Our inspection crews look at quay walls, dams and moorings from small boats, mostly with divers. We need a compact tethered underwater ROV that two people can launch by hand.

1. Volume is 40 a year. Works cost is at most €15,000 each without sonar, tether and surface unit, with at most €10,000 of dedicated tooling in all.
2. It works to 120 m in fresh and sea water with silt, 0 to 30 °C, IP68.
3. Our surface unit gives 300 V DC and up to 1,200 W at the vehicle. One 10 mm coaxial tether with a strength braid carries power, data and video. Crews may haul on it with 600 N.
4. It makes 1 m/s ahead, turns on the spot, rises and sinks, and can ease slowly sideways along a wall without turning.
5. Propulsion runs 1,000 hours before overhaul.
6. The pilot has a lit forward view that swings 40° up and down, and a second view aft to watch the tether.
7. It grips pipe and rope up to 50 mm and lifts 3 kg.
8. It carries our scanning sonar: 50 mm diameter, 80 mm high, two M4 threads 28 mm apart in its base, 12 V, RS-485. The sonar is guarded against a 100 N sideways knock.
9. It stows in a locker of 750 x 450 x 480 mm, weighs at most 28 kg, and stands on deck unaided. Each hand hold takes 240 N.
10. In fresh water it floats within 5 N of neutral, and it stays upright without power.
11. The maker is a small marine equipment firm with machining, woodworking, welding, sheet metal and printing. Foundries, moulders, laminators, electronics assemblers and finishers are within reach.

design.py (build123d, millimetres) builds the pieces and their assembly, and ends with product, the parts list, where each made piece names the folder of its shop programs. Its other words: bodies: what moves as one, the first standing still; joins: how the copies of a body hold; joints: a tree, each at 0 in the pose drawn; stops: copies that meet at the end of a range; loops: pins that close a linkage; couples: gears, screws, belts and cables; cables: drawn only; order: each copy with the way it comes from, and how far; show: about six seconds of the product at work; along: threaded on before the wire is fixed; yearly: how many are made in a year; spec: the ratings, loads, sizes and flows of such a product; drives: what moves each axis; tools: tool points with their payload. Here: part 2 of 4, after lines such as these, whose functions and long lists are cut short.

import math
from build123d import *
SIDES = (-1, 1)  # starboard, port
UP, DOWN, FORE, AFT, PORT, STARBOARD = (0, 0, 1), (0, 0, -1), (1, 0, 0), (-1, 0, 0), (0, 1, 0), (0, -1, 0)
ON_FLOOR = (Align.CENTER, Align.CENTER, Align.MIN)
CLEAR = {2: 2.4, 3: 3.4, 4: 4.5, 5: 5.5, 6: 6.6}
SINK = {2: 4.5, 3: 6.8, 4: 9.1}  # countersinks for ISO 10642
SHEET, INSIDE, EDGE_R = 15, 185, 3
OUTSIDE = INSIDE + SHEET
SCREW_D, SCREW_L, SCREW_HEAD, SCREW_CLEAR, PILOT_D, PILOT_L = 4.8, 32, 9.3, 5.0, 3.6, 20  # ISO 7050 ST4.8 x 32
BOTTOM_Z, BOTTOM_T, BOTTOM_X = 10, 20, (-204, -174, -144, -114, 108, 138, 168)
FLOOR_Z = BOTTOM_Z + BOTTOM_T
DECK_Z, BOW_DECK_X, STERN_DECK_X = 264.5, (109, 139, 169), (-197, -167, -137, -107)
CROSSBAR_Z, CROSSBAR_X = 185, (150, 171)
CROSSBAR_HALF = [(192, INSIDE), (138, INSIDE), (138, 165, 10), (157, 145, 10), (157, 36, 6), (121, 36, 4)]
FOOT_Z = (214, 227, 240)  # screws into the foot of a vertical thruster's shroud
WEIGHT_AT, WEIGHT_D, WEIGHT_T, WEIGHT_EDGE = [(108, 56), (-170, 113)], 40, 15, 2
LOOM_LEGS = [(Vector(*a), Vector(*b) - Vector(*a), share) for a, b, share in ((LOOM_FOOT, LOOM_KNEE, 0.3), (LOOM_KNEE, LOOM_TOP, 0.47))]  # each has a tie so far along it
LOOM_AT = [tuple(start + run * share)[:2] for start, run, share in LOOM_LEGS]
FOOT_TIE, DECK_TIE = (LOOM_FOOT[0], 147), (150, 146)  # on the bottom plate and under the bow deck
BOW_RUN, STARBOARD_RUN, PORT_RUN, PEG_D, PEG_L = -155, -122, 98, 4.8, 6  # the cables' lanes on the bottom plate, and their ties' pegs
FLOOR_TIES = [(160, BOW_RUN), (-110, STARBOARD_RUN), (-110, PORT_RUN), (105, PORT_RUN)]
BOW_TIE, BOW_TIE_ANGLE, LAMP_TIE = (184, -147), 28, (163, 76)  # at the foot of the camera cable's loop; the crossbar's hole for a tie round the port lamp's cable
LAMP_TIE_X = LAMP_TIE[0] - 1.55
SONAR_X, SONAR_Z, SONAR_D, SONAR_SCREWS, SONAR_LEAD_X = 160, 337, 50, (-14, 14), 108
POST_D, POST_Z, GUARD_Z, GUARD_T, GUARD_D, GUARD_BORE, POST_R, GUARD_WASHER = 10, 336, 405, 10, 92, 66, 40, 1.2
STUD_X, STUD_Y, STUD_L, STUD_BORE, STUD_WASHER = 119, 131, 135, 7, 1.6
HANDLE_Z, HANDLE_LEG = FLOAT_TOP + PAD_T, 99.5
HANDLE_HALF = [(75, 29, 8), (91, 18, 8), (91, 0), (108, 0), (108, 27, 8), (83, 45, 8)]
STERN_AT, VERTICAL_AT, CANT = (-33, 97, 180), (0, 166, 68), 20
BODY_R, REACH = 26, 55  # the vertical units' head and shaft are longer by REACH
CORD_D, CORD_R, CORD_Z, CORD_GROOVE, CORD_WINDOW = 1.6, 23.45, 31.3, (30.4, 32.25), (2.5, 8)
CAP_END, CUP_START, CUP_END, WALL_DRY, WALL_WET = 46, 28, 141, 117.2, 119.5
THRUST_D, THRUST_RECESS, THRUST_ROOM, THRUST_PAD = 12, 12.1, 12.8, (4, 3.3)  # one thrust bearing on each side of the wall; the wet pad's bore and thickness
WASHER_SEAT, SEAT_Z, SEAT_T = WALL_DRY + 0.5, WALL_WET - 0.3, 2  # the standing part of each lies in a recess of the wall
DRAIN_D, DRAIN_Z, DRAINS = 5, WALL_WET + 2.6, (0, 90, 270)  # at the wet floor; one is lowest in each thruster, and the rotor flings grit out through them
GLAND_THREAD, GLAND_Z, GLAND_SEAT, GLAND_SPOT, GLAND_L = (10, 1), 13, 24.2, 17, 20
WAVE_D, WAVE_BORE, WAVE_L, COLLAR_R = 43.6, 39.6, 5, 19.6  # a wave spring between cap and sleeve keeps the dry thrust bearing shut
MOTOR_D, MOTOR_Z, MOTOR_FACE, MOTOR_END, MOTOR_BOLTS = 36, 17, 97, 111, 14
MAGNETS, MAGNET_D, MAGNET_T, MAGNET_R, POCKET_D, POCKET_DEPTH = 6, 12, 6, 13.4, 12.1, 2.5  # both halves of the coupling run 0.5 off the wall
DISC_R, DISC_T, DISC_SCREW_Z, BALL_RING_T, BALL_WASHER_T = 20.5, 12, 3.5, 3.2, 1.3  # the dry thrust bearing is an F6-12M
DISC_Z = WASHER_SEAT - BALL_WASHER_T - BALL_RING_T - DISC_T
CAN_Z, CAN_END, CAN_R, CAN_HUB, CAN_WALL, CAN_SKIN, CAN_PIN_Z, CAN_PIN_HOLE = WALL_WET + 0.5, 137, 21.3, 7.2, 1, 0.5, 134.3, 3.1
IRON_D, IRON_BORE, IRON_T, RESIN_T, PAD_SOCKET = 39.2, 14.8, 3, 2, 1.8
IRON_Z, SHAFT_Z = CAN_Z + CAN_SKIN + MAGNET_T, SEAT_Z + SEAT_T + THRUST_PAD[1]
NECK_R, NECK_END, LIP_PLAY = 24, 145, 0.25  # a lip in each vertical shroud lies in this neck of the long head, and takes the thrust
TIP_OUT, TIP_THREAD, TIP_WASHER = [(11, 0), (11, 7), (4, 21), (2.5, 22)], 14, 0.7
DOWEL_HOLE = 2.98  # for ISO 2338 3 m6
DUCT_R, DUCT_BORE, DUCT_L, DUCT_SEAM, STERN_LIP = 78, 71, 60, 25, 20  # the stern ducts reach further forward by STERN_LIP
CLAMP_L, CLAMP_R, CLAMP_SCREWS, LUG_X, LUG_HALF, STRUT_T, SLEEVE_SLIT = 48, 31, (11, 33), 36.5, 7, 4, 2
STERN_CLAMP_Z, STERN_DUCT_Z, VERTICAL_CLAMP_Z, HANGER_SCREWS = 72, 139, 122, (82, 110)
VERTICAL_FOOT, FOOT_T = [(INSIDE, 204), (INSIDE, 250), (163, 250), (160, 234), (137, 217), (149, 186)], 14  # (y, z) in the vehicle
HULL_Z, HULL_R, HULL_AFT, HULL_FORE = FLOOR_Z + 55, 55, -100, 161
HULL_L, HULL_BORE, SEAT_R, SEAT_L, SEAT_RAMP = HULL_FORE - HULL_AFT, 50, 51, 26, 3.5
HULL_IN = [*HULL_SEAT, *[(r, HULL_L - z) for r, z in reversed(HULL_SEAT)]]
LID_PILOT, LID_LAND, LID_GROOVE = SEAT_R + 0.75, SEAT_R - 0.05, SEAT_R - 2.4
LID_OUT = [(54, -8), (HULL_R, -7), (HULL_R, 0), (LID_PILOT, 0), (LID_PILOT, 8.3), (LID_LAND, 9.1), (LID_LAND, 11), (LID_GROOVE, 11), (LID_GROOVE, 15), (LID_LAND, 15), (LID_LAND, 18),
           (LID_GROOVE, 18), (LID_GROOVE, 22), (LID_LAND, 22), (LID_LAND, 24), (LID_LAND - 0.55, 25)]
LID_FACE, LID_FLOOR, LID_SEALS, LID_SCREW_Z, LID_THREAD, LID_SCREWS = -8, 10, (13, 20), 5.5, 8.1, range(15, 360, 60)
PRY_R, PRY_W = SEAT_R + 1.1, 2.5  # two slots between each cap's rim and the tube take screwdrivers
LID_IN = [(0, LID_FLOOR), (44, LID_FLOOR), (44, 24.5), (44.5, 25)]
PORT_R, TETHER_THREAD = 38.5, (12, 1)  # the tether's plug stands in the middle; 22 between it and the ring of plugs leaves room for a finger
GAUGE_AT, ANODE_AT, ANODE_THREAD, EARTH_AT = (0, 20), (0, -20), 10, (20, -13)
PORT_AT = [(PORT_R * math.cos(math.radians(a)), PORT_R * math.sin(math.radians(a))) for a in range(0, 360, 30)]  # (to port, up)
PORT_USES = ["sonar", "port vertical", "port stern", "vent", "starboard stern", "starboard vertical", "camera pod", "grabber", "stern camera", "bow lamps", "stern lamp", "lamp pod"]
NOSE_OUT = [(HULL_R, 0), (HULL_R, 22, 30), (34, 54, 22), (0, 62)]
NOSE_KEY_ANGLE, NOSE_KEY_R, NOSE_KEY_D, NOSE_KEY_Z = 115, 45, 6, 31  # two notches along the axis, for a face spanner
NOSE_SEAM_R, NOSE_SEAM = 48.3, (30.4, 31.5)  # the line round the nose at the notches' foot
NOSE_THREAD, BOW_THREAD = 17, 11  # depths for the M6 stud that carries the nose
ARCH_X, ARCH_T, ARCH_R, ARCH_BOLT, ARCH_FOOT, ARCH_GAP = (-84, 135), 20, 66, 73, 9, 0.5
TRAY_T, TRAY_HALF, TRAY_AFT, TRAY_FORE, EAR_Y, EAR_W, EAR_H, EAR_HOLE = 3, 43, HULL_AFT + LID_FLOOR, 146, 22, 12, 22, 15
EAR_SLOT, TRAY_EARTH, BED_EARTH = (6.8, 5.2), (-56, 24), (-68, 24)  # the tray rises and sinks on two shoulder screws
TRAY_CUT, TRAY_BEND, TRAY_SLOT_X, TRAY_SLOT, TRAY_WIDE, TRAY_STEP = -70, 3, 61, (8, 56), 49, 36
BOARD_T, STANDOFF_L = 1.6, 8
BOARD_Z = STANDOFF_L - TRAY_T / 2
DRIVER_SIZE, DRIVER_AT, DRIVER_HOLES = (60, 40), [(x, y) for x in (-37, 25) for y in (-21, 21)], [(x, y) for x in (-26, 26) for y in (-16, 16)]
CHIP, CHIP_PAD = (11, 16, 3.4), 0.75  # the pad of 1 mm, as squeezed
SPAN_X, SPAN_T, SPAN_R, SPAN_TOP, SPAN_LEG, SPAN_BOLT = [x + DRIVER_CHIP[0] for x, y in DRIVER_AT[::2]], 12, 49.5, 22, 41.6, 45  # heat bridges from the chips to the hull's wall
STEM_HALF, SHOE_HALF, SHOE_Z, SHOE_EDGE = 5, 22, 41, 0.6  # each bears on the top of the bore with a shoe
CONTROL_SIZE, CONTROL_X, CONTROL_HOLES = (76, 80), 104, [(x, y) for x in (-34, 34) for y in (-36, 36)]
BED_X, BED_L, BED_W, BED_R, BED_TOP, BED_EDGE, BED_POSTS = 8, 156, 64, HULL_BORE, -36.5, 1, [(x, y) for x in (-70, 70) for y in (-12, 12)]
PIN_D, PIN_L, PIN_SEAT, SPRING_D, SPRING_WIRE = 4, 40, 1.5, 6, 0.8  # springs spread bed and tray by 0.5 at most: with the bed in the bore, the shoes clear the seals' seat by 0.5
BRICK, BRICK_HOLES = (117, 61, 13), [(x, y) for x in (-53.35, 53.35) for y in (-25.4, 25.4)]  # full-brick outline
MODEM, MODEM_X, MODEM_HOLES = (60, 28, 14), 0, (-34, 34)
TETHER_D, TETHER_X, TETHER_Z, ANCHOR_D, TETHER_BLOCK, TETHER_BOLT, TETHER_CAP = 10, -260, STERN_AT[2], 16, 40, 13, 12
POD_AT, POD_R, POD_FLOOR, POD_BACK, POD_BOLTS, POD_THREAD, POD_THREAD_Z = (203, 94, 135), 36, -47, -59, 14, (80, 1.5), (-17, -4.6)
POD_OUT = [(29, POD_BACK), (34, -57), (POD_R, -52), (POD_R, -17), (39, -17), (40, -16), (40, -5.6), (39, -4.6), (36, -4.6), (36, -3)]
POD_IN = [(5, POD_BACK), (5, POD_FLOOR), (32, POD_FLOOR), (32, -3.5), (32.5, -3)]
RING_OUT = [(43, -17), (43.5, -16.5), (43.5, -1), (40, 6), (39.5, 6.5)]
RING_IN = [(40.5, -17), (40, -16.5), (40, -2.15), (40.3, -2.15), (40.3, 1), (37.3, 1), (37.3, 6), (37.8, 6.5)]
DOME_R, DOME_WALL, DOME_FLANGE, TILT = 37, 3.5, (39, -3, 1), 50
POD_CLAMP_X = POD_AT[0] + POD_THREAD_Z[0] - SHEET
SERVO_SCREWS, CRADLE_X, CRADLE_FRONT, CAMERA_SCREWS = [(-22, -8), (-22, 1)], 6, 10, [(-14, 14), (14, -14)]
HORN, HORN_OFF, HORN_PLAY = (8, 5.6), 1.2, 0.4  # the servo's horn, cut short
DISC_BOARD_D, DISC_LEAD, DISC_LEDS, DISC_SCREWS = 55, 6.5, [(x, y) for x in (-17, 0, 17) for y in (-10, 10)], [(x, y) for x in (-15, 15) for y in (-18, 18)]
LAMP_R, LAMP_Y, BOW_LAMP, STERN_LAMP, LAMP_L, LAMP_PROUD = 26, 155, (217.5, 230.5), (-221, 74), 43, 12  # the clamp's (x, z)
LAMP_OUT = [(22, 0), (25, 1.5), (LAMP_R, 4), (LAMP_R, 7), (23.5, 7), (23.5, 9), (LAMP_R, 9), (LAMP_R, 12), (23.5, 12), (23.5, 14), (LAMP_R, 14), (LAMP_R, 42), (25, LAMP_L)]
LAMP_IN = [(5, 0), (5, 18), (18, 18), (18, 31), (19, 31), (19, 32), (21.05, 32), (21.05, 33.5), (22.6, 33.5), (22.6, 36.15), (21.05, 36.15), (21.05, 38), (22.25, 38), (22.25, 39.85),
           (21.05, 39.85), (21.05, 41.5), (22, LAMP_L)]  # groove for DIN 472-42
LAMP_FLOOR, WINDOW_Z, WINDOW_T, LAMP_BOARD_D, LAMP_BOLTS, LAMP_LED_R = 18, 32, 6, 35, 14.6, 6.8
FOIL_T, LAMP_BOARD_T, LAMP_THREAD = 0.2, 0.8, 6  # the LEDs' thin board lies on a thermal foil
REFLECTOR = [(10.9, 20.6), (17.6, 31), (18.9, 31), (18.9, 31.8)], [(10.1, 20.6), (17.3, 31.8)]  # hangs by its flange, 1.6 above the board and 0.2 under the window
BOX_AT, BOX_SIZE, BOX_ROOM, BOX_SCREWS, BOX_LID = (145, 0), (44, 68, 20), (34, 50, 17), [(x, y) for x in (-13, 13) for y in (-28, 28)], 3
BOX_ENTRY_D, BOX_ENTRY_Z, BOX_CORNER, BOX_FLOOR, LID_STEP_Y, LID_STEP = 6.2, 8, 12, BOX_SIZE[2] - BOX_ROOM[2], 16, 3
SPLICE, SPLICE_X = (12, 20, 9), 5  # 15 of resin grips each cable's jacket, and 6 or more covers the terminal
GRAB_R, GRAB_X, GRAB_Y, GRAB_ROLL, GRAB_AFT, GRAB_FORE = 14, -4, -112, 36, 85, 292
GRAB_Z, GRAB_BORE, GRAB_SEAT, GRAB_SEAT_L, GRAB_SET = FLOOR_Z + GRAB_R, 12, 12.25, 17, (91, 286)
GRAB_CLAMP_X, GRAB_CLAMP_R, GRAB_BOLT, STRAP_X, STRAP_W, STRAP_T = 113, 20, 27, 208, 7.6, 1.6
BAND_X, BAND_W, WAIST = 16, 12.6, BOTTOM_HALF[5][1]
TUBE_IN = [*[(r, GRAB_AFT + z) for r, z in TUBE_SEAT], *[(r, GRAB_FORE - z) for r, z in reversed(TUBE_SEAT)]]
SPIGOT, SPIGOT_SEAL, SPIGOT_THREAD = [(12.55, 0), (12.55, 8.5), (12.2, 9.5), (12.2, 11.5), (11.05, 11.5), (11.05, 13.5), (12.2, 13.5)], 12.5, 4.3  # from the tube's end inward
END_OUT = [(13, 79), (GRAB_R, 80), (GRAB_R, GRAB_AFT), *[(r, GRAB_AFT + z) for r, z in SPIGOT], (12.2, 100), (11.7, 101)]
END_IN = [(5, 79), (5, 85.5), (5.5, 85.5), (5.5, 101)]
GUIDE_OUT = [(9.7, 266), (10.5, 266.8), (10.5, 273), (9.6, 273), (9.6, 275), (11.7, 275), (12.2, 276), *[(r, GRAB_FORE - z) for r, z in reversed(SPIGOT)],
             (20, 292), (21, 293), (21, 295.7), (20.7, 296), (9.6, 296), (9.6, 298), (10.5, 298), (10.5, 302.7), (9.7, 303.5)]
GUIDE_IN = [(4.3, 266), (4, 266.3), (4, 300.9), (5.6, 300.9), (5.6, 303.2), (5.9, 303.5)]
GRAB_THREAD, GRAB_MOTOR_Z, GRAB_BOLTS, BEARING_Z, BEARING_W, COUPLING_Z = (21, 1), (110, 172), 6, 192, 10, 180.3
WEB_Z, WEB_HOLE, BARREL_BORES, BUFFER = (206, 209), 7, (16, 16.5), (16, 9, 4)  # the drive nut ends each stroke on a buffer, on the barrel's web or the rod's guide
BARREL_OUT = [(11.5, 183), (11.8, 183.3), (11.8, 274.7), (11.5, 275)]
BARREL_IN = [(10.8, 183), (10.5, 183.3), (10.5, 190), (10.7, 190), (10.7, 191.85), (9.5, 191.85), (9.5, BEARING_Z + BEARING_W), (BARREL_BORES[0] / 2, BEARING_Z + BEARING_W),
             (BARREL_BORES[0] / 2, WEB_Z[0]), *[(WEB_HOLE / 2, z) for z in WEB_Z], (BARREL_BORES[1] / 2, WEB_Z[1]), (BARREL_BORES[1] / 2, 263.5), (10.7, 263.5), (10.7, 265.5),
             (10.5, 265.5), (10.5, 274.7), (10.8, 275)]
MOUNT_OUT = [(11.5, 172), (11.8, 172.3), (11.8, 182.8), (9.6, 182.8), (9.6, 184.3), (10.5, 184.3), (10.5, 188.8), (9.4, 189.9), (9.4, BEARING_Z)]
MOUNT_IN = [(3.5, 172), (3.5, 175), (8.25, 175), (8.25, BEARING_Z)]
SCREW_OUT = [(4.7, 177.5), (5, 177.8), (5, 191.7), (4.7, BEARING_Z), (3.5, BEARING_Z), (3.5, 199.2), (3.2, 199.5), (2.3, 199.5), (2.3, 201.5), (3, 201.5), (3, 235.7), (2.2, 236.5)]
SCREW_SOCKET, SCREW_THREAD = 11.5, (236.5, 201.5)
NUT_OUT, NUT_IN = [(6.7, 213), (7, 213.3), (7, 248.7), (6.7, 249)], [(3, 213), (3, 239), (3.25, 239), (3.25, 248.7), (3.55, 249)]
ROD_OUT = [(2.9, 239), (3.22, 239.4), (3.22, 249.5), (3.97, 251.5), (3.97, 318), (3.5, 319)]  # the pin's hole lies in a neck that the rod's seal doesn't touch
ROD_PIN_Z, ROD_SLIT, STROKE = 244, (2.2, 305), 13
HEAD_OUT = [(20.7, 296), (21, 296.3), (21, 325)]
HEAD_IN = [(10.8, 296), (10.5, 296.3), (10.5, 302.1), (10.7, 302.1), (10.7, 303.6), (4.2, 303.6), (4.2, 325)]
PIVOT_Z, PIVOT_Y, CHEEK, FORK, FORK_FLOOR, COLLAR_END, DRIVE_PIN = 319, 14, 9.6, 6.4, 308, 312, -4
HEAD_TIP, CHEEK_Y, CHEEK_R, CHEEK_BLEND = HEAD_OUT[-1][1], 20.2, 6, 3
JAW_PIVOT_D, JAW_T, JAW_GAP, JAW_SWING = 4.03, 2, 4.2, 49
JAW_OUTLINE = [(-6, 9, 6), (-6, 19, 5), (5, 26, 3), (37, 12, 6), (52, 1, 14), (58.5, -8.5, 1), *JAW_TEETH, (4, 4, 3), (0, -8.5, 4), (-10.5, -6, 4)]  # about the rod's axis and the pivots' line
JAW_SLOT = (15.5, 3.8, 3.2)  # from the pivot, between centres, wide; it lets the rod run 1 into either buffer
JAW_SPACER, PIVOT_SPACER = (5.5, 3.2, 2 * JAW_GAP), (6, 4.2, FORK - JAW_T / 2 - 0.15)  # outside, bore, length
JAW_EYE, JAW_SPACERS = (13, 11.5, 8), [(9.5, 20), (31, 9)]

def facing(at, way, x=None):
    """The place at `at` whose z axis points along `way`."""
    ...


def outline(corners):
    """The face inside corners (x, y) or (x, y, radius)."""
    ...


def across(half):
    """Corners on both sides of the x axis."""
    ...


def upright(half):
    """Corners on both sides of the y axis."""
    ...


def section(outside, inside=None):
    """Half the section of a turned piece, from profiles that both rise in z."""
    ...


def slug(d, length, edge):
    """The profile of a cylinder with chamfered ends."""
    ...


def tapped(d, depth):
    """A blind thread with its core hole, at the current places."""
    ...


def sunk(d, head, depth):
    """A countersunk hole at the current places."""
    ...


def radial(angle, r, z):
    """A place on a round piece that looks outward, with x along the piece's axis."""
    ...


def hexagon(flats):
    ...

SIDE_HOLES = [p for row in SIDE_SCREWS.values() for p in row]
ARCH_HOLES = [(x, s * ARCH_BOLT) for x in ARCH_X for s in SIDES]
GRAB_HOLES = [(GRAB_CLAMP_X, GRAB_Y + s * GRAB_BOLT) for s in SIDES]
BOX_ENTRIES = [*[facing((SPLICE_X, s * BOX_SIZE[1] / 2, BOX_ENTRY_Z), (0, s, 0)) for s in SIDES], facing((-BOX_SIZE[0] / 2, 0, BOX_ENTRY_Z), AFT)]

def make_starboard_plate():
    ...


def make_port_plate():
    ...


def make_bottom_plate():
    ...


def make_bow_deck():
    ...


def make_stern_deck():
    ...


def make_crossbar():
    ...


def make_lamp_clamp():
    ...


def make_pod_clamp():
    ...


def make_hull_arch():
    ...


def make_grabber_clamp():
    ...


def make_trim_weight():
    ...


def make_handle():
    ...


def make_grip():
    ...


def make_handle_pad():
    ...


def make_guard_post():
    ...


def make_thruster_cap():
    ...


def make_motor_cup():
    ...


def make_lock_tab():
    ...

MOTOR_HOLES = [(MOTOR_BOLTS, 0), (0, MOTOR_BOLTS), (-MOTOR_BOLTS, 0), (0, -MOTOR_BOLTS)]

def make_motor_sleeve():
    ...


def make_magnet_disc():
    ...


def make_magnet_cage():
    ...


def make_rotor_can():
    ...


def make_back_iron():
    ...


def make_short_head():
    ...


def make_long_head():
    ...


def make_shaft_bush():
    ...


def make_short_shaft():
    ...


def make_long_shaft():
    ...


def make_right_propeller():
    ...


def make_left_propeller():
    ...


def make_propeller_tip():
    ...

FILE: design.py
def shroud(clamp, duct, lip, foot):
    """A duct on three struts from a slit sleeve; the first strut lies at the angle foot, the slit toward +x."""
    top, mouth, seam, end = clamp + CLAMP_L, duct - lip, duct + DUCT_SEAM, duct + DUCT_L
    with BuildPart() as part:
        revolve(Plane.XZ * outline([(DUCT_R, mouth, 2), (DUCT_R, seam - 0.5), (DUCT_R - 0.5, seam), (DUCT_R, seam + 0.5), (DUCT_R, end, 1), (DUCT_R - 3, end, 1),
                                    (DUCT_BORE, end - 12, 20), (DUCT_BORE, mouth + 10, 15), (DUCT_BORE + 2.5, mouth, 2)]))
        revolve(section([(CLAMP_R, clamp), (CLAMP_R, top - 2), (CLAMP_R - 2, top)], [(BODY_R + 0.8, clamp), (BODY_R, clamp + 1), (BODY_R, top)]))
        for angle in (foot, foot + 120, foot + 240):
            extrude(Rot(0, 0, angle) * (Plane.XZ * outline([(28, top - 14), (33, top - 14), (76, mouth + 1), (76, mouth + 14), (68, mouth + 14), (28, top - 1)])), STRUT_T / 2, both=True)
        with Locations((LUG_X - 2, 0, clamp + 2)):
            Box(14, 2 * LUG_HALF, CLAMP_L - 8, align=ON_FLOOR)
        with Locations((LUG_X - 3, 0, clamp)):
            Box(20, SLEEVE_SLIT, CLAMP_L, align=ON_FLOOR, mode=Mode.SUBTRACT)
        with Locations(*[facing((LUG_X, 0, clamp + z), PORT) for z in CLAMP_SCREWS]):
            Hole(CLEAR[4] / 2, LUG_HALF)
    return part.part


def make_stern_shroud():
    drop = DECK_Z - STERN_AT[2]
    with BuildPart() as part:
        add(shroud(STERN_CLAMP_Z, STERN_DUCT_Z, STERN_LIP, 180))
        with BuildSketch(Plane.XY.offset(STERN_CLAMP_Z + 2)):  # the hanger
            add(outline(across([(-28, 8), (10 - drop, 8), (4 - drop, 17), (-drop, 17)])))
        extrude(amount=CLAMP_L - 5)
        with Locations(*[facing((-drop, 0, z), AFT) for z in HANGER_SCREWS]):
            Hole(PILOT_D / 2, PILOT_L)
    return part.part


def vertical(side):
    """The place of a vertical thruster's shroud: canted, its slit toward the bow."""
    return Pos(VERTICAL_AT[0], side * VERTICAL_AT[1], VERTICAL_AT[2]) * Rot(side * CANT, 0, 0)


def make_port_shroud():
    own = vertical(1).inverse()
    with BuildPart() as part:
        add(shroud(VERTICAL_CLAMP_Z, STERN_DUCT_Z + REACH, 0, 90))
        extrude(own * (Plane.YZ * outline(VERTICAL_FOOT)), FOOT_T / 2, both=True)
        with Locations((0, 0, VERTICAL_CLAMP_Z + CLAMP_L)):
            Hole(BODY_R, CLAMP_L + 10)
        with BuildSketch(Plane.XY.offset(CUP_END + LIP_PLAY)):
            Circle(BODY_R + 1)
            Circle(NECK_R + LIP_PLAY, mode=Mode.SUBTRACT)
            Rectangle(CLAMP_R, SLEEVE_SLIT, align=(Align.MIN, Align.CENTER), mode=Mode.SUBTRACT)
        extrude(amount=NECK_END - CUP_END - 2 * LIP_PLAY)
        with Locations(*[radial(a, BODY_R, DRAIN_Z) for a in (180, 270)]):  # the sleeve is notched over the cup's aft and inboard drains
            Hole(DRAIN_D / 2 + 1, CLAMP_R - BODY_R + 1)
        with Locations(*[own * facing((0, INSIDE, z), PORT) for z in FOOT_Z]):
            Hole(PILOT_D / 2, PILOT_L - 1)
    return part.part


def make_starboard_shroud():
    with BuildPart() as part:
        add(make_port_shroud())
        mirror(about=Plane.XZ, mode=Mode.REPLACE)
    return part.part


# ---- Pressure hull
def make_hull_tube():
    with BuildPart() as tube:
        revolve(section([(HULL_R, 0), (HULL_R, HULL_L)], HULL_IN))
        with Locations(*[radial(a, HULL_R - 0.2, z) for z in (LID_SCREW_Z, HULL_L - LID_SCREW_Z) for a in LID_SCREWS]):
            sunk(CLEAR[4], SINK[4], 6)
    return tube.part


def hull_cap():
    with BuildPart() as cap:
        revolve(section(LID_OUT, LID_IN))
        with Locations(*[radial(a, LID_PILOT, LID_SCREW_Z) for a in LID_SCREWS]):
            tapped(4, LID_THREAD)
        with PolarLocations(PRY_R, 2):
            Box(HULL_R - PRY_R + 1, HULL_R, PRY_W, align=(Align.MIN, Align.CENTER, Align.MAX), mode=Mode.SUBTRACT)
    return cap.part


def make_stern_cap():
    with BuildPart() as cap:
        add(hull_cap())
        with Locations(*PORT_AT, GAUGE_AT):
            Hole(GLAND_THREAD[0] / 2)
        Hole(TETHER_THREAD[0] / 2)
        with Locations(facing((*ANODE_AT, LID_FACE), DOWN)):
            tapped(6, ANODE_THREAD)
        with Locations(*[(s * EAR_Y, EAR_HOLE, LID_FLOOR) for s in SIDES], (*EARTH_AT, LID_FLOOR)):
            tapped(4, 8.5)
    return cap.part


def make_bow_cap():
    with BuildPart() as cap:
        add(hull_cap())
        with Locations(facing((0, 0, LID_FACE), DOWN)):
            tapped(6, BOW_THREAD)
    return cap.part


def make_nose():
    with BuildPart() as nose:
        revolve(section(NOSE_OUT))
        revolve(section([(HULL_R, z) for z in NOSE_SEAM], [(NOSE_SEAM_R, z) for z in NOSE_SEAM]), mode=Mode.SUBTRACT)
        with BuildSketch(Plane.XY.offset(NOSE_KEY_Z)), PolarLocations(HULL_R, 2, NOSE_KEY_ANGLE):
            SlotCenterToCenter(2 * (HULL_R - NOSE_KEY_R), NOSE_KEY_D)
        extrude(amount=NOSE_OUT[-1][1], mode=Mode.SUBTRACT)
        with Locations(facing((0, 0, 0), DOWN)):
            tapped(6, NOSE_THREAD)
    return nose.part


STANDOFF_AT = [(x + u, y + v) for x, y in DRIVER_AT for u, v in DRIVER_HOLES] + [(CONTROL_X + u, v) for u, v in CONTROL_HOLES]
SPRING_AT = [(BED_X + x, y) for x, y in BED_POSTS]
SPAN_HOLES = [(x, s * SPAN_BOLT) for x in SPAN_X for s in SIDES]
TRAY_OUTLINE = across([(TRAY_FORE, TRAY_HALF, 5), (TRAY_STEP + 6, TRAY_HALF, 5), (TRAY_STEP, TRAY_WIDE, 5), (TRAY_CUT, TRAY_WIDE, 3),
                       (TRAY_CUT, EAR_Y + EAR_W / 2, 2), (TRAY_AFT + TRAY_T + TRAY_BEND, EAR_Y + EAR_W / 2),
                       (TRAY_AFT + TRAY_T + TRAY_BEND, EAR_Y - EAR_W / 2), (TRAY_CUT, EAR_Y - EAR_W / 2, 2)])


def make_tray():
    root, half = TRAY_AFT + TRAY_T + TRAY_BEND, TRAY_T / 2
    ear = outline([(root, -half), (TRAY_AFT, -half, TRAY_T + TRAY_BEND), (TRAY_AFT, EAR_H), (TRAY_AFT + TRAY_T, EAR_H), (TRAY_AFT + TRAY_T, half, TRAY_BEND), (root, half)][::-1])
    with BuildPart() as tray:
        extrude(outline(TRAY_OUTLINE), half, both=True)
        for side in SIDES:
            extrude(Pos(0, side * EAR_Y) * (Plane.XZ * ear), EAR_W / 2, both=True)
        with BuildSketch(Plane.YZ.offset(TRAY_AFT)), Locations(*[(side * EAR_Y, EAR_HOLE) for side in SIDES]):
            SlotOverall(*EAR_SLOT, rotation=90)
        extrude(amount=TRAY_T, mode=Mode.SUBTRACT)
        with BuildSketch(), Locations((TRAY_SLOT_X, 0)):
            RectangleRounded(*TRAY_SLOT, 3)  # the supply leads rise here
        extrude(amount=half, both=True, mode=Mode.SUBTRACT)
        with Locations(*STANDOFF_AT, *SPRING_AT):
            Hole(2.1, TRAY_T)
        with Locations(*SPAN_HOLES):
            Hole(CLEAR[3] / 2, TRAY_T)
        with Locations(TRAY_EARTH):
            Hole(2, TRAY_T)
        with Locations(*[(MODEM_X + x, 0) for x in MODEM_HOLES]):
            Hole(1.5, TRAY_T)
    return tray.part


def make_heat_bed():
    with BuildPart() as bed:
        with BuildSketch(Plane.YZ):
            Circle(BED_R)
            with Locations((0, BED_TOP)):
                Rectangle(BED_W, 20, align=(Align.CENTER, Align.MAX), mode=Mode.INTERSECT)
        extrude(amount=BED_L / 2, both=True)
        chamfer(bed.edges().filter_by(GeomType.CIRCLE), BED_EDGE)
        with Locations(*BED_POSTS, *BRICK_HOLES):
            Hole(1.5, BED_R + 1)
        with Locations(*[(x, y, BED_TOP) for x, y in BED_POSTS]):
            Hole(PIN_D / 2, PIN_SEAT)
        with Locations(BED_EARTH):
            Hole(2, BED_R + 1)
    return bed.part


def make_heat_bridge():
    sole, soffit = TRAY_T / 2, BOARD_Z + BOARD_T + CHIP[2] + CHIP_PAD
    with BuildSketch() as shoe:
        add(outline(upright([(SHOE_HALF, HULL_R), (SHOE_HALF, SHOE_Z), (STEM_HALF, SHOE_Z, 3.1), (STEM_HALF, SPAN_TOP, 3.1), (SHOE_HALF, SPAN_TOP), (SHOE_HALF, SPAN_TOP - 1)])))
        Circle(HULL_BORE, mode=Mode.INTERSECT)
    with BuildPart() as bridge:
        with BuildSketch():
            Circle(SPAN_R)
            with Locations((0, sole)):
                Rectangle(2 * HULL_R, SPAN_TOP - sole, align=(Align.CENTER, Align.MIN), mode=Mode.INTERSECT)
            add(outline(upright([(SPAN_LEG, soffit, 3.1), (SPAN_LEG, 0)])), mode=Mode.SUBTRACT)
            add(shoe.sketch)
        extrude(amount=SPAN_T)
        chamfer(bridge.edges().filter_by(GeomType.CIRCLE).filter_by(lambda edge: edge.radius > SPAN_R + 0.1), SHOE_EDGE)
        with Locations(*[facing((s * SPAN_BOLT, sole, SPAN_T / 2), STARBOARD) for s in SIDES]):
            tapped(3, 6.5)
    return bridge.part


def board(size, holes):
    with BuildPart() as card:
        with BuildSketch():
            RectangleRounded(*size, 2)
            with Locations(*holes):
                Circle(1.6, mode=Mode.SUBTRACT)
        extrude(amount=BOARD_T)
    return card.part


def make_driver_board():
    return board(DRIVER_SIZE, DRIVER_HOLES)


def make_control_board():
    return board(CONTROL_SIZE, CONTROL_HOLES)


# ---- Dome pods
def make_pod_housing():
    with BuildPart() as housing:
        revolve(section(POD_OUT, POD_IN))
        with Locations(*[(0, s * POD_BOLTS, POD_FLOOR) for s in SIDES]):
            tapped(3, 6.5)
    return housing.part


def make_dome_ring():
    with BuildPart() as ring:
        revolve(section(RING_OUT, RING_IN))
    return ring.part


def make_pod_chassis():
    with BuildPart() as chassis:  # x forward, y along the tilt axis
        with BuildSketch(Plane.YZ.offset(POD_FLOOR)):
            Circle(31.7)
            Circle(4, mode=Mode.SUBTRACT)
            with Locations(*[(0, s * POD_BOLTS) for s in SIDES]):
                Circle(CLEAR[3] / 2, mode=Mode.SUBTRACT)
        extrude(amount=3)
        extrude(Plane.XY.offset(-10) * outline([(POD_FLOOR + 1, -25.5), (-38, -25.5), (-30, -11), (-8, -11), (-8, 4), (POD_FLOOR + 1, 4)]), 6)  # the servo's shelf
        extrude(Plane.XZ.offset(22.5) * outline(across([(5, 5, 5), (POD_FLOOR + 1, 5)])), 3)  # the pivot's arm
        with Locations(facing((0, -24, 0), PORT)):
            Hole(1.55, 2)
        with Locations(*[(x, y, -4) for x, y in SERVO_SCREWS]):
            Hole(0.85, 6)
    return chassis.part


def cradle(face, screws):
    """A plate before the tilt axis, on one cheek for the servo's horn and one for the pivot pin."""
    cheek = outline(across([(CRADLE_X + 1, 5), (-4.5, 4.5, 4)]))
    with BuildPart() as part:
        add(face)
        extrude(Plane.XZ.offset(-11) * cheek, 5.4)
        extrude(Plane.XZ.offset(19) * cheek, 3)
        with BuildSketch(Plane.XZ.offset(-5.6)), Locations((HORN_OFF, 0)):
            SlotOverall(*[size + HORN_PLAY for size in HORN])
        extrude(amount=-3.4, mode=Mode.SUBTRACT)
        with Locations(facing((0, 5.6, 0), STARBOARD)):
            Hole(CLEAR[2] / 2, 6)
        with Locations(facing((0, -20.5, 0), PORT)):
            Hole(1.6, 2)
        with Locations(*screws):
            Cylinder(2.5, 5, align=(Align.CENTER, Align.CENTER, Align.MAX))
            Hole(0.85, 5)
        with Locations(facing((CRADLE_X, 0, 0), FORE, PORT)):
            Box(7, 2 * POD_BOLTS + 7, 10, mode=Mode.SUBTRACT)  # the way of the lead, and of a key to the chassis screws
    return part.part


CAMERA_PLACE, DISC_PLACE = facing((CRADLE_X + 1.5, 0, 0), FORE, PORT), facing((CRADLE_FRONT, 0, 0), FORE, PORT)


def make_camera_cradle():
    with BuildPart() as frame:
        with BuildSketch(Plane.YZ.offset(CRADLE_X)):
            RectangleRounded(44, 48, 6)
        extrude(amount=CRADLE_FRONT - CRADLE_X + 0.5)
        with BuildSketch(Plane.YZ.offset(CRADLE_X + 1.5)):
            RectangleRounded(35, 37, 1)
        extrude(amount=5, mode=Mode.SUBTRACT)
    return cradle(frame.part, [CAMERA_PLACE * Pos(x, y) for x, y in CAMERA_SCREWS])


def make_lamp_cradle():
    with BuildPart() as dish:
        with BuildSketch(Plane.YZ.offset(CRADLE_X)):
            Circle(DISC_BOARD_D / 2)
        extrude(amount=CRADLE_FRONT - CRADLE_X)
    return cradle(dish.part, [DISC_PLACE * Pos(x, y) for x, y in DISC_SCREWS])


def round_board(d, screws, thickness=BOARD_T):
    with BuildPart() as card:
        with BuildSketch():
            Circle(d / 2)
            with Locations(*screws):
                Circle(CLEAR[2] / 2, mode=Mode.SUBTRACT)
        extrude(amount=thickness)
    return card.part


def make_pod_led_board():
    return round_board(DISC_BOARD_D, DISC_SCREWS)


# ---- Lamps
LAMP_HOLES = [(0, s * LAMP_BOLTS) for s in SIDES]


def make_lamp_housing():
    with BuildPart() as housing:
        revolve(section(LAMP_OUT, LAMP_IN))
        with Locations(*[(x, y, LAMP_FLOOR) for x, y in LAMP_HOLES]):
            tapped(2, LAMP_THREAD)
    return housing.part


def make_lamp_led_board():
    return round_board(LAMP_BOARD_D, LAMP_HOLES, LAMP_BOARD_T)


# ---- Grabber; in its pieces the pivots lie on y and their pins along x
GRAB_SCREWS, GRAB_SINK = [(a, z) for z in GRAB_SET for a in (0, 120, 240)], GRAB_R - 0.05
CAP_HOLES, GUIDE_HOLES = ([radial(a, SPIGOT[0][0], z) for a, z in GRAB_SCREWS if z == end] for end in GRAB_SET)
MOUNT_HOLES = [(0, s * GRAB_BOLTS) for s in SIDES]


def make_grabber_tube():
    with BuildPart() as tube:
        revolve(section([(GRAB_R, GRAB_AFT), (GRAB_R, GRAB_FORE)], TUBE_IN))
        with Locations(*[radial(a, GRAB_SINK, z) for a, z in GRAB_SCREWS]):
            sunk(CLEAR[2], SINK[2], 3)
    return tube.part


def make_grabber_cap():
    with BuildPart() as cap:
        revolve(section(END_OUT, END_IN))
        with Locations(*CAP_HOLES):
            tapped(2, SPIGOT_THREAD)
    return cap.part


def make_rod_guide():
    with BuildPart() as guide:
        revolve(section(GUIDE_OUT, GUIDE_IN))
        with Locations(*GUIDE_HOLES):
            tapped(2, SPIGOT_THREAD)
    return guide.part


def make_screw_barrel():
    with BuildPart() as barrel:
        revolve(section(BARREL_OUT, BARREL_IN))
    return barrel.part


def make_motor_mount():
    with BuildPart() as mount:
        revolve(section(MOUNT_OUT, MOUNT_IN))
        with Locations(*[(x, y, GRAB_MOTOR_Z[1]) for x, y in MOUNT_HOLES]):
            Hole(1.1, 3)
        with Locations(radial(0, 11.8, COUPLING_Z)):
            Hole(CLEAR[3] / 2, 5)  # a key reaches the set screw through it
    return mount.part


def make_lead_screw():
    with BuildPart() as screw:
        revolve(section(SCREW_OUT))
        with Locations(facing((0, 0, SCREW_OUT[0][1]), DOWN)):
            Hole(2, SCREW_SOCKET)
        with Locations(radial(0, 5, COUPLING_Z)):
            Hole(1.5, 4.5)
    return screw.part


def make_drive_nut():
    with BuildPart() as nut:
        revolve(section(NUT_OUT, NUT_IN))
        with Locations(radial(0, 0, ROD_PIN_Z)):
            Hole(DOWEL_HOLE / 2, 8)
    return nut.part


def make_push_rod():
    with BuildPart() as rod:
        revolve(section(ROD_OUT))
        with Locations(radial(0, 0, ROD_PIN_Z), radial(0, 0, PIVOT_Z + DRIVE_PIN)):
            Hole(DOWEL_HOLE / 2, 5)
        with Locations((0, 0, ROD_SLIT[1])):
            Box(ROD_SLIT[0], 10, 20, align=ON_FLOOR, mode=Mode.SUBTRACT)
    return rod.part


def make_jaw_head():
    with BuildPart() as head:
        revolve(section(HEAD_OUT, HEAD_IN))
        for s in SIDES:
            extrude(Plane.XZ * outline([(s * CHEEK, HEAD_TIP), (s * CHEEK, COLLAR_END, CHEEK_BLEND), (s * 25, COLLAR_END), (s * 25, HEAD_TIP)]), 25, both=True, mode=Mode.SUBTRACT)
        with Locations((0, 0, FORK_FLOOR)):
            Box(2 * FORK, 50, 20, align=ON_FLOOR, mode=Mode.SUBTRACT)
        extrude(Plane.YZ * outline(upright([(CHEEK_Y, HEAD_TIP, CHEEK_R), (CHEEK_Y, COLLAR_END), (24, COLLAR_END), (24, HEAD_TIP + 2)])), CHEEK, both=True, mode=Mode.SUBTRACT)
        with Locations(*[facing((CHEEK, s * PIVOT_Y, PIVOT_Z), FORE) for s in SIDES]):
            Hole(2, CHEEK)
            Hole(1.5, 2 * CHEEK)
    return head.part

def make_jaw():
    lean = math.atan2(-PIVOT_Y, DRIVE_PIN)
    with BuildPart() as jaw:
        with BuildSketch():
            add(outline(JAW_OUTLINE))
            with Locations((0, PIVOT_Y)):
                Circle(JAW_PIVOT_D / 2, mode=Mode.SUBTRACT)
            with Locations(JAW_EYE[:2]):
                Circle(JAW_EYE[2] / 2, mode=Mode.SUBTRACT)
            with Locations(*JAW_SPACERS):
                Circle(CLEAR[3] / 2, mode=Mode.SUBTRACT)
            with Locations((JAW_SLOT[0] * math.cos(lean), PIVOT_Y + JAW_SLOT[0] * math.sin(lean))):
                SlotCenterToCenter(*JAW_SLOT[1:], rotation=math.degrees(lean), mode=Mode.SUBTRACT)
        extrude(amount=JAW_T)
    return jaw.part


def spacer(d, bore, length):
    with BuildPart() as part:
        Cylinder(d / 2, length, align=ON_FLOOR)
        Hole(bore / 2)
    return part.part


def make_jaw_spacer():
    return spacer(*JAW_SPACER)


def make_pivot_spacer():
    return spacer(*PIVOT_SPACER)


# ---- Bought parts, to their catalogue sizes
def screw(kind, d, length):
    """A machine screw; its origin is the face that bears on the work, and a countersunk or set screw's top."""
    tip, r = [(0, -length), (0.39 * d, -length), (d / 2, 0.12 * d - length)], {"socket": 0.75 * d + 0.5, "button": 0.95 * d, "pan": 0.8 * d + 0.4, "sunk": 1.12 * d, "set": d / 2}[kind]
    top = {"socket": d, "button": 0.55 * d, "pan": 0.8 * d}.get(kind, 0)
    head = {"socket": [(d / 2, 0), (r, 0), (r, 0.9 * d), (0.9 * r, top)], "button": [(d / 2, 0), (r, 0), (r, 0.1 * d), (0.75 * r, 0.4 * d), (0.42 * r, top)],
            "pan": [(d / 2, 0), (r, 0), (r, 0.4 * d), (0.57 * r, top)], "sunk": [(d / 2, d / 2 - r), (r, 0)], "set": [(r, 0)]}[kind]
    with BuildPart() as part:
        revolve(Plane.XZ * outline([*tip, *head, (0, top)]))
        with BuildSketch(Plane.XY.offset(top)):
            if kind == "pan":
                Rectangle(0.9 * d, 0.2 * d)
                Rectangle(0.2 * d, 0.9 * d)
            else:
                add(hexagon({"socket": 0.8, "set": 0.5}.get(kind, 0.63) * d))
        extrude(amount=-0.4 * d, mode=Mode.SUBTRACT)
    return part.part


def tapping_screw(d, length, head, sunk_head=True):
    crown = [(d / 2, (d - head) / 2), (head / 2, 0), (0, 0)] if sunk_head else [(d / 2, 0), (head / 2, 0), (head / 2, 1), (1.4, 1.8), (0, 1.8)]
    with BuildPart() as part:
        revolve(Plane.XZ * outline([(0, -length), (0.1 * d, -length), (d / 2, 0.8 * d - length), *crown]))
        with BuildSketch(Plane.XY.offset(crown[-1][1])):
            Rectangle(d, 0.22 * d)
            Rectangle(0.22 * d, d)
        extrude(amount=-0.35 * d, mode=Mode.SUBTRACT)
    return part.part


def nut(d, flats, high, collar=0.0, dome=False):
    with BuildPart() as part:
        extrude(hexagon(flats), high)
        if collar:
            with Locations((0, 0, high)):
                Cylinder(0.47 * flats, collar, align=ON_FLOOR)
        if dome:
            with Locations((0, 0, high + collar)):
                Sphere(0.47 * flats)
        Hole(d / 2, high + collar)
    return part.part


def o_ring(bore, cord):
    with BuildPart() as ring:
        Torus((bore + cord) / 2, cord / 2)
    return ring.part


def round_part(outside, inside=None):
    with BuildPart() as part:
        revolve(section(outside, inside))
    return part.part


def dowel(d, length):
    return round_part(slug(d, length, 0.3))


def fitting(thread, shank, flats, crown, bore=0.0):
    """A part that screws into a pressure wall on its own O-ring."""
    with BuildPart() as part:
        Cylinder(thread / 2, shank, align=(Align.CENTER, Align.CENTER, Align.MAX))
        extrude(hexagon(flats), 5)
        revolve(section(crown))
        if bore:
            Hole(bore / 2)
    return part.part


def socket(thread, flats, keys=1):
    with BuildPart() as part:
        add(fitting(thread, 12, flats, [(thread / 2 + 1, 5), (thread / 2 + 1, 14)]))
        with BuildSketch(Plane.XY.offset(14)):
            Circle(4)
            with PolarLocations(4, keys):
                Rectangle(2, 1.6, mode=Mode.SUBTRACT)  # its keys
        extrude(amount=-7, mode=Mode.SUBTRACT)
    return part.part


def plug(thread, cable):
    r = thread / 2 + 1
    return round_part([(r + 1.8, 6), (r + 1.8, 21), (r, 23), (cable / 2 + 1.2, 35)], [(r, 6), (r, 14), (0, 14)])


def motor_case(d, back, face, pilot, holes, screw_d, shaft):
    with BuildPart() as case:
        revolve(section([(d / 2 - 1, back), (d / 2, back + 1), (d / 2, face), (pilot / 2, face), (pilot / 2, face + 2)], [(0, face - 20), (shaft / 2, face - 20), (shaft / 2, face + 2)]))
        with Locations(*[(x, y, face) for x, y in holes]):
            Hole(screw_d / 2, 7)
        with Locations((0, 0, back)):
            Box(8, 12, 7, align=(Align.CENTER, Align.CENTER, Align.MAX))  # terminals
    return case.part


def motor_shaft(d, face, end):
    with BuildPart() as shaft:
        revolve(section([(d / 2 - 0.02, face - 19.9), (d / 2 - 0.02, end - 0.3), (d / 2 - 0.3, end)]))
        with Locations((d / 2 - 0.5, 0, face + 4)):
            Box(2, d, end, align=(Align.MIN, Align.CENTER, Align.MIN), mode=Mode.SUBTRACT)
    return shaft.part


def servo_case():
    with BuildPart() as case:
        with Locations((-7.5, -3.5, 0)):
            Box(23, 17, 8)
        with Locations((-22, -3.5, -3.25)):
            Box(6, 15, 1.5)
        with Locations(*[(x, y, -4) for x, y in SERVO_SCREWS]):
            Hole(1.2, 2)
        with Locations(facing((0, 5, 0), PORT)):
            Hole(2.02, 6)
    return case.part


def camera(board_face, screws, lens):
    with BuildPart() as part:
        extrude(board_face, BOARD_T)
        with Locations(*screws):
            Hole(CLEAR[2] / 2)
        with Locations((0, 0, BOARD_T)):
            Box(15, 15, 6, align=ON_FLOOR)
        revolve(section([(6, 7), (6, lens - 4), (7, lens - 4), (7, lens), (5, lens), (3, lens - 1)]))
    return part.part


def dome():
    rim, sole, top = DOME_FLANGE
    with BuildPart() as part:
        with BuildSketch(Plane.XZ):
            with BuildLine():
                Polyline((DOME_R, 0), (DOME_R, sole), (DOME_R - DOME_WALL, sole), (DOME_R - DOME_WALL, 0))
                CenterArc((0, 0), DOME_R, 0, 90)
                CenterArc((0, 0), DOME_R - DOME_WALL, 0, 90)
                Line((0, DOME_R - DOME_WALL), (0, DOME_R))
            make_face()
        revolve()
        revolve(section([(rim, sole), (rim, top)], [(DOME_R - 1, sole), (DOME_R - 1, top)]))
    return part.part


def circlip():
    with BuildPart() as clip:
        with BuildSketch():
            Circle(22.25)
            with Locations((0, 0.8)):
                Circle(19, mode=Mode.SUBTRACT)
            with Locations((-5.5, 18), (5.5, 18)):
                Circle(2.8)
                Circle(1.2, mode=Mode.SUBTRACT)
            with Locations((0, 20)):
                Rectangle(5, 10, mode=Mode.SUBTRACT)
        extrude(amount=1.75)
    return clip.part


def sonar_body():
    with BuildPart() as body:
        revolve(section([(SONAR_D / 2, 0), (SONAR_D / 2, 43), (SONAR_D / 2 - 2, 45), (SONAR_D / 2 - 2, 51)]))
        with Locations(facing((-SONAR_D / 2 + 2, 0, 16), AFT)):
            Cylinder(6, 12, align=ON_FLOOR)
        with Locations(*[(0, y) for y in SONAR_SCREWS]):
            Hole(2, 10)
    return body.part


def block(size, holes=(), lugs=0.0):
    with BuildPart() as part:
        Box(*size, align=ON_FLOOR)
        if lugs:
            Box(size[0] + 2 * lugs, 10, 2, align=ON_FLOOR)
        if holes:
            with Locations(*holes):
                Hole(1.7)
    return part.part


def servo_output():
    with BuildPart() as output:
        Cylinder(2, 7.4, align=ON_FLOOR)
        with BuildSketch(Plane.XY.offset(7.4)), Locations((HORN_OFF, 0)):
            SlotOverall(*HORN)
        extrude(amount=2.5)
        with Locations((0, 0, 9.9)):
            Hole(1, 4.9)
    return output.part


def lead_clamp():
    with BuildPart() as clamp:
        with BuildSketch():
            Rectangle(6, 3.4)
            SlotOverall(3.8, 1.2, mode=Mode.SUBTRACT)
        extrude(amount=3)
    return clamp.part


def earth_lug():
    with BuildPart() as lug:
        with BuildSketch():
            Circle(4)
            Rectangle(9, 4, align=(Align.MAX, Align.CENTER))
            Circle(2.15, mode=Mode.SUBTRACT)
        extrude(amount=0.8)
    return lug.part


def tether_anchor():
    r, end = ANCHOR_D / 2, TETHER_BLOCK
    return round_part([(6.5, -14), (r + 3, -5), (r + 3, 0), (r, 0), (r, end), (r + 3, end), (r + 3, end + 6)], [(TETHER_D / 2, -14), (TETHER_D / 2, end + 6)])


def potting():
    """The resin that fills the junction box round the terminal and its three cables."""
    with BuildPart() as resin:
        with BuildSketch(Plane.XY.offset(BOX_FLOOR)):
            RectangleRounded(*BOX_ROOM[:2], BOX_CORNER)
        extrude(amount=BOX_ROOM[2] - 0.5)
        with Locations((SPLICE_X, 0, BOX_FLOOR)):
            Box(*SPLICE, align=ON_FLOOR, mode=Mode.SUBTRACT)
        for entry, depth in zip(BOX_ENTRIES, (BOX_SIZE[1] / 2, BOX_SIZE[1] / 2, BOX_SIZE[0] / 2 + SPLICE_X)):
            with Locations(entry):
                Hole(3, depth - 4)
    return resin.part


def magnet_potting():
    """The epoxy that is poured into a rotor's can, round and over the back iron."""
    with BuildPart() as resin:
        with BuildSketch():
            Circle(CAN_R - CAN_WALL)
            Circle(CAN_HUB, mode=Mode.SUBTRACT)
        extrude(amount=IRON_T + RESIN_T)
        with BuildSketch():
            Circle(IRON_D / 2)
            Circle(IRON_BORE / 2, mode=Mode.SUBTRACT)
        extrude(amount=IRON_T, mode=Mode.SUBTRACT)
    return resin.part


def thermal_foil():
    with BuildPart() as foil:
        add(round_board(LAMP_BOARD_D, LAMP_HOLES, FOIL_T))
        Hole(LAMP_IN[0][0])
    return foil.part


def thrust_pad():
    bore, thickness = THRUST_PAD
    with BuildPart() as pad:
        revolve(section(slug(THRUST_D, thickness, 0.2), [(bore / 2, 0), (bore / 2, thickness)]))
        with Locations((0, 0, thickness)):
            Box(THRUST_D, 1, 2, mode=Mode.SUBTRACT)
            Box(1, THRUST_D, 2, mode=Mode.SUBTRACT)
    return pad.part


def lock_cord():
    with BuildPart() as cord:
        with BuildSketch(Plane.XZ), Locations((CORD_R, 0)):
            Circle(CORD_D / 2)
        revolve(revolution_arc=354)
    return cord.part


def shoulder_screw(d, length, thread, tail, head):
    """Its origin lies under the head."""
    with BuildPart() as part:
        revolve(section([(thread / 2 - 0.3, -length - tail), (thread / 2, 0.3 - length - tail), (thread / 2, -length), (d / 2 - 0.01, -length), (d / 2 - 0.01, 0),
                         (head / 2, 0), (head / 2, 0.4 * d), (head / 2 - 0.45, d / 2)]))
        extrude(Plane.XY.offset(0.6) * hexagon(d / 2 + 0.5), d, mode=Mode.SUBTRACT)
    return part.part


def anode():
    return round_part([(3, -8), (3, 0), (9, 0), (9, 8), (7, 10)])


def cable_tie(corners, width, thick):
    """A tie drawn round an outline; its head lies under the lowest side."""
    loop = outline(corners)
    with BuildPart() as tie:
        extrude(Face(loop.outer_wire().offset_2d(thick)), width / 2, dir=UP, both=True)
        extrude(loop, width / 2, both=True, mode=Mode.SUBTRACT)
        with Locations((0, min(c[1] for c in corners) - thick / 2, 0)):
            Box(5 * thick, 3 * thick, width + 2 * thick, align=(Align.CENTER, Align.MAX, Align.CENTER))
    return tie.part


def lamp_tie():
    """Round the port lamp's cable and the crossbar's aft edge; its origin lies under the bar, at the side of its hole."""
    x, z, edge = BOX_AT[0] + SPLICE_X - LAMP_TIE_X, SHEET + BOX_ENTRY_Z, CROSSBAR_HALF[3][0] - LAMP_TIE_X
    return cable_tie([(0, 0), (0, SHEET), (x + 1.5, z + 3, 3), (x - 3, z + 3, 3), (x - 3, z - 1, 3), (edge, 0)], 3.6, 1)


def pegged_tie():
    with BuildPart() as tie:
        with BuildSketch(Plane.XZ), Locations((0, 9)):
            SlotOverall(14.2, 8.2, rotation=90)
            SlotOverall(12.2, 6.2, rotation=90, mode=Mode.SUBTRACT)
        extrude(amount=1.8, both=True)
        Box(7, 6, 2.8, align=ON_FLOOR)
        revolve(section([(PEG_D / 2 - 0.6, -PEG_L), (PEG_D / 2 + 0.045, 1 - PEG_L), (PEG_D / 2 + 0.045, 0)]))
    return tie.part


# ---- Places
FLIP = Rot(180, 0, 0)
AXIAL = lambda at, way=FORE: facing(at, way, PORT if way == FORE else STARBOARD)  # y stays up
lift = lambda z: Pos(0, 0, z)
STERN = [facing((STERN_AT[0], side * STERN_AT[1], STERN_AT[2]), AFT, DOWN) for side in SIDES]
SHROUDS = [*STERN, *[vertical(side) for side in SIDES]]
THRUSTERS = [*STERN, *[vertical(side) * Rot(0, 0, 180) for side in SIDES]]
REACHES, CLAMPS = (0, 0, REACH, REACH), (STERN_CLAMP_Z, STERN_CLAMP_Z, VERTICAL_CLAMP_Z, VERTICAL_CLAMP_Z)
NOSES = [t * lift(reach) for t, reach in zip(THRUSTERS, REACHES)]
DISCS = [t * lift(DISC_Z) for t in THRUSTERS]
MAGNET_RINGS = [ring for t, place in zip(THRUSTERS, DISCS) for ring in (place * lift(DISC_T - POCKET_DEPTH), t * lift(IRON_Z) * FLIP)]  # dry, wet
LUGS = [s * lift(clamp + z) for s, clamp in zip(SHROUDS, CLAMPS) for z in CLAMP_SCREWS]
HULL, STERN_CAP, BOW_CAP = lift(HULL_Z), AXIAL((HULL_AFT, 0, HULL_Z)), AXIAL((HULL_FORE, 0, HULL_Z), AFT) * Rot(0, 0, 30)
NOSE = AXIAL((HULL_FORE - LID_FACE, 0, HULL_Z))
on_cap = lambda y, z: STERN_CAP * Pos(y, z, LID_FACE) * FLIP
NAMES, PORT_OF = ["starboard stern", "port stern", "starboard vertical", "port vertical"], dict(zip(PORT_USES, PORT_AT))
MOTOR_PORTS, SIGNAL_PORTS = [on_cap(*PORT_OF[use]) for use in NAMES], [on_cap(*at) for use, at in PORT_OF.items() if use not in (*NAMES, "vent")]
EARTHS = [STERN_CAP * Pos(*EARTH_AT, LID_FLOOR), HULL * Pos(*TRAY_EARTH, -TRAY_T / 2) * FLIP, HULL * Pos(BED_X + BED_EARTH[0], BED_EARTH[1], BED_TOP)]
TETHER_POST, ANCHOR = Pos(TETHER_X, 0, TETHER_Z) * Rot(90, 0, 0), AXIAL((TETHER_X - TETHER_BLOCK / 2, 0, TETHER_Z))
BOX = Pos(*BOX_AT, CROSSBAR_Z + SHEET)
DRIVERS = [HULL * Pos(x, y, BOARD_Z) for x, y in DRIVER_AT]
PODS = [Pos(POD_AT[0], side * POD_AT[1], POD_AT[2]) for side in SIDES]
POD_AXES = [pod * AXIAL((0, 0, 0)) for pod in PODS]
LAMP_AT = [(x, side * LAMP_Y, z) for x, z in (BOW_LAMP, STERN_LAMP) for side in SIDES]  # the third housing holds the stern camera
LAMPS = [AXIAL(at, FORE if at[0] > 0 else AFT) * lift(LAMP_PROUD - LAMP_L) for at in LAMP_AT]
LIGHTS = [LAMPS[0], LAMPS[1], LAMPS[3]]
LAMP_CLAMPS = [facing(at, (at[0] * at[1], 0, 0), (0, at[1], 0)) * lift(-SHEET / 2) for at in LAMP_AT]
POD_CLAMPS = [facing((POD_CLAMP_X + SHEET / 2, side * POD_AT[1], POD_AT[2]), (-side, 0, 0), (0, -side, 0)) * lift(-SHEET / 2) for side in SIDES]
HANDLES = [Pos(0, side * STUD_Y + SHEET / 2, HANDLE_Z) * Rot(90, 0, 0) for side in SIDES]
GRIPS = [Pos(0, side * STUD_Y, HANDLE_Z + HANDLE_HALF[0][1]) * FLIP for side in SIDES]
GRABBER = Pos(GRAB_X, GRAB_Y, GRAB_Z) * Rot(GRAB_ROLL, 0, 0) * facing((0, 0, 0), FORE, UP)
TWIN_JAW = GRABBER * facing((0, 0, PIVOT_Z), FORE, UP)
SINGLE_JAW = GRABBER * facing((0, 0, PIVOT_Z), AFT, UP)
LOOM_TIES = [*[facing((x, INSIDE, z), STARBOARD, (run.Y, 0, -run.X)) for (x, z), (_, run, _) in zip(LOOM_AT, LOOM_LEGS)], Pos(*DECK_TIE, DECK_Z) * FLIP,
             Pos(*FOOT_TIE, FLOOR_Z), *[Pos(x, y, FLOOR_Z) * Rot(0, 0, 90) for x, y in FLOOR_TIES], Pos(*BOW_TIE, FLOOR_Z) * Rot(0, 0, 90 + BOW_TIE_ANGLE)]
on_side = lambda side, x, z: facing((x, side * OUTSIDE, z), (0, side, 0))
spot = lambda place, x=0.0, y=0.0, z=0.0: [round(v, 3) for v in (place * Pos(x, y, z)).position]
way = lambda place, x=0.0, y=0.0, z=1.0: [round(b - a, 5) for a, b in zip(place.position, (place * Pos(x, y, z)).position)]

if __name__ == "__main__":
    frame_screw, grip_screw, small_screw = tapping_screw(SCREW_D, SCREW_L, SCREW_HEAD), tapping_screw(2.9, 16, 5.5), tapping_screw(2.2, 6.5, 4.2, False)
    lamp_clamp, pod_clamp, hull_arch, weight, heat_bridge = make_lamp_clamp(), make_pod_clamp(), make_hull_arch(), make_trim_weight(), make_heat_bridge()
    handle, grip, handle_pad, post = make_handle(), make_grip(), make_handle_pad(), make_guard_post()
    cup, cap, tab, sleeve, disc, cage = make_motor_cup(), make_thruster_cap(), make_lock_tab(), make_motor_sleeve(), make_magnet_disc(), make_magnet_cage()
    can, iron, bush, tip, stern_shroud = make_rotor_can(), make_back_iron(), make_shaft_bush(), make_propeller_tip(), make_stern_shroud()
    short_head, long_head, short_shaft, long_shaft = make_short_head(), make_long_head(), make_short_shaft(), make_long_shaft()
    right_propeller, left_propeller = make_right_propeller(), make_left_propeller()
    driver, pod_housing, dome_ring, chassis = make_driver_board(), make_pod_housing(), make_dome_ring(), make_pod_chassis()
    lamp_housing, lamp_board, jaw, jaw_spacer, pivot_spacer = make_lamp_housing(), make_lamp_led_board(), make_jaw(), make_jaw_spacer(), make_pivot_spacer()
    motor, motor_output = motor_case(MOTOR_D, MOTOR_Z, MOTOR_FACE, 15.9, MOTOR_HOLES, 3, 8), motor_shaft(8, MOTOR_FACE, MOTOR_END)
    magnet, penetrator = round_part([(MAGNET_D / 2, 0), (MAGNET_D / 2, MAGNET_T)]), fitting(10, 6, 14, [(6.5, 5), (6.5, 13), (4.5, GLAND_L)], 6.2)
    wet_pad, wet_seat, wet_resin, cord = thrust_pad(), round_part(slug(THRUST_D, SEAT_T, 0.2)), magnet_potting(), lock_cord()
    ball_ring, ball_washer = (round_part(slug(THRUST_D, t, 0.2), [(bore / 2, 0), (bore / 2, t)]) for t, bore in ((BALL_RING_T, 6), (BALL_WASHER_T, 6.2)))
    wave_spring, foil = spacer(WAVE_D, WAVE_BORE, WAVE_L), thermal_foil()
    hull_socket, motor_socket, hull_plug, standoff, chip_pad = socket(10, 14), socket(10, 14, 3), plug(10, 6), spacer(4.2, 3, STANDOFF_L), block((*CHIP[:2], CHIP_PAD))
    bed_spring, bed_pin, ear_screw = spacer(SPRING_D, SPRING_D - 2 * SPRING_WIRE, -BED_TOP - TRAY_T / 2), shoulder_screw(PIN_D, PIN_L, 3, 6, 6.5), shoulder_screw(5, 3.2, 4, 6, 8.5)
    lug, buffer = earth_lug(), spacer(*BUFFER)
    chip, servo, horn, core_clamp, tip_washer = block(CHIP), servo_case(), servo_output(), lead_clamp(), spacer(11, 6.4, TIP_WASHER)
    glass_dome, window, clip = dome(), round_part(slug(42, WINDOW_T, 0.5)), circlip()
    reflector = round_part(*REFLECTOR)
    stud, washer, guard_washer = round_part([(3, -STUD_L), (3, 0)]), spacer(18, 6.4, STUD_WASHER), spacer(15, 5.3, GUARD_WASHER)
    cap_nut, deck_nut, lock_nut = nut(6, 10, 4.8, 2.4, True), nut(6, 10, 5.2), nut(6, 10, 5.2, 1.8)
    sleeve_nut, jaw_nut, pivot_screw = nut(4, 7, 3.2, 1.8), nut(3, 5.5, 2.4, 1.6), shoulder_screw(4, 16, 3, 4, 6.5)
    cap_seal, hull_seal, dome_seal, window_seal, tube_seal = o_ring(42.5, 2), o_ring(97, 3), o_ring(72, 2), o_ring(42, 2), o_ring(21.5, 1.5)
    loom_tie = pegged_tie()
    drive_pin, rotor_pin, pivot_pin, cross_pin = dowel(3, 18), dowel(3, 14), dowel(3, 6), dowel(3, 12)
    sunk_m4x25, sunk_m4x10, sunk_m3x8, set_m4, sunk_m2x5 = screw("sunk", 4, 25), screw("sunk", 4, 10), screw("sunk", 3, 8), screw("set", 4, 5), screw("sunk", 2, 5)
    pan_m3x5 = screw("pan", 3, 5)
    m5x20, m5x25, m4x6, m4x30, m4x40, m4x80 = (screw("socket", *size) for size in ((5, 20), (5, 25), (4, 6), (4, 30), (4, 40), (4, 80)))
    m3x8, m3x18, m2x6, m2x8 = (screw("socket", *size) for size in ((3, 8), (3, 18), (2, 6), (2, 8)))
    pan_m3x35, pan_m3x6, pan_m2x5 = (screw("pan", *size) for size in ((3, 35), (3, 6), (2, 5)))
    button_m3x5, button_m3x20, button_m4x20 = (screw("button", *size) for size in ((3, 5), (3, 20), (4, 20)))
    assembly = Compound(children=[
        Pos(0, -INSIDE, 0) * Rot(90, 0, 0) * make_starboard_plate(),  # Starboard plate-1
        Pos(0, INSIDE, 0) * Rot(0, 0, 180) * Rot(90, 0, 0) * make_port_plate(),  # Port plate-1
        lift(BOTTOM_Z) * make_bottom_plate(),  # Bottom plate-1
        lift(DECK_Z) * make_bow_deck(),  # Bow deck-1
        lift(DECK_Z) * make_stern_deck(),  # Stern deck-1
        lift(CROSSBAR_Z) * make_crossbar(),  # Crossbar-1
        *[on_side(side, x, z) * frame_screw for side in SIDES for x, z in SIDE_HOLES],  # Frame screw
        *[facing((x, side * INSIDE, z), (0, -side, 0)) * weight for side in SIDES for x, z in WEIGHT_AT],  # Trim weight
        *[on_side(side, x, z) * sunk_m4x25 for side in SIDES for x, z in WEIGHT_AT],  # Weight screw
        *[AXIAL((x - ARCH_T / 2, 0, HULL_Z)) * hull_arch for x in ARCH_X],  # Hull arch
        AXIAL((GRAB_CLAMP_X - ARCH_T / 2, GRAB_Y, GRAB_Z)) * make_grabber_clamp(),  # Grabber clamp-1
        *[Pos(x, y, FLOOR_Z + ARCH_GAP + ARCH_FOOT) * m5x25 for x, y in ARCH_HOLES + GRAB_HOLES],  # Arch screw
        AXIAL((STRAP_X, GRAB_Y, GRAB_Z)) * cable_tie(upright([(GRAB_R, GRAB_R, GRAB_R), (GRAB_R, BOTTOM_Z - GRAB_Z)]), STRAP_W, STRAP_T),  # Grabber tie-1
        AXIAL((BAND_X, 0, HULL_Z)) * cable_tie(upright([(HULL_R, HULL_R, HULL_R), (HULL_R, 0), (WAIST, FLOOR_Z - HULL_Z), (WAIST, BOTTOM_Z - HULL_Z)]), BAND_W, STRAP_T),  # Hull tie-1
        *[place * loom_tie for place in LOOM_TIES],  # Loom tie
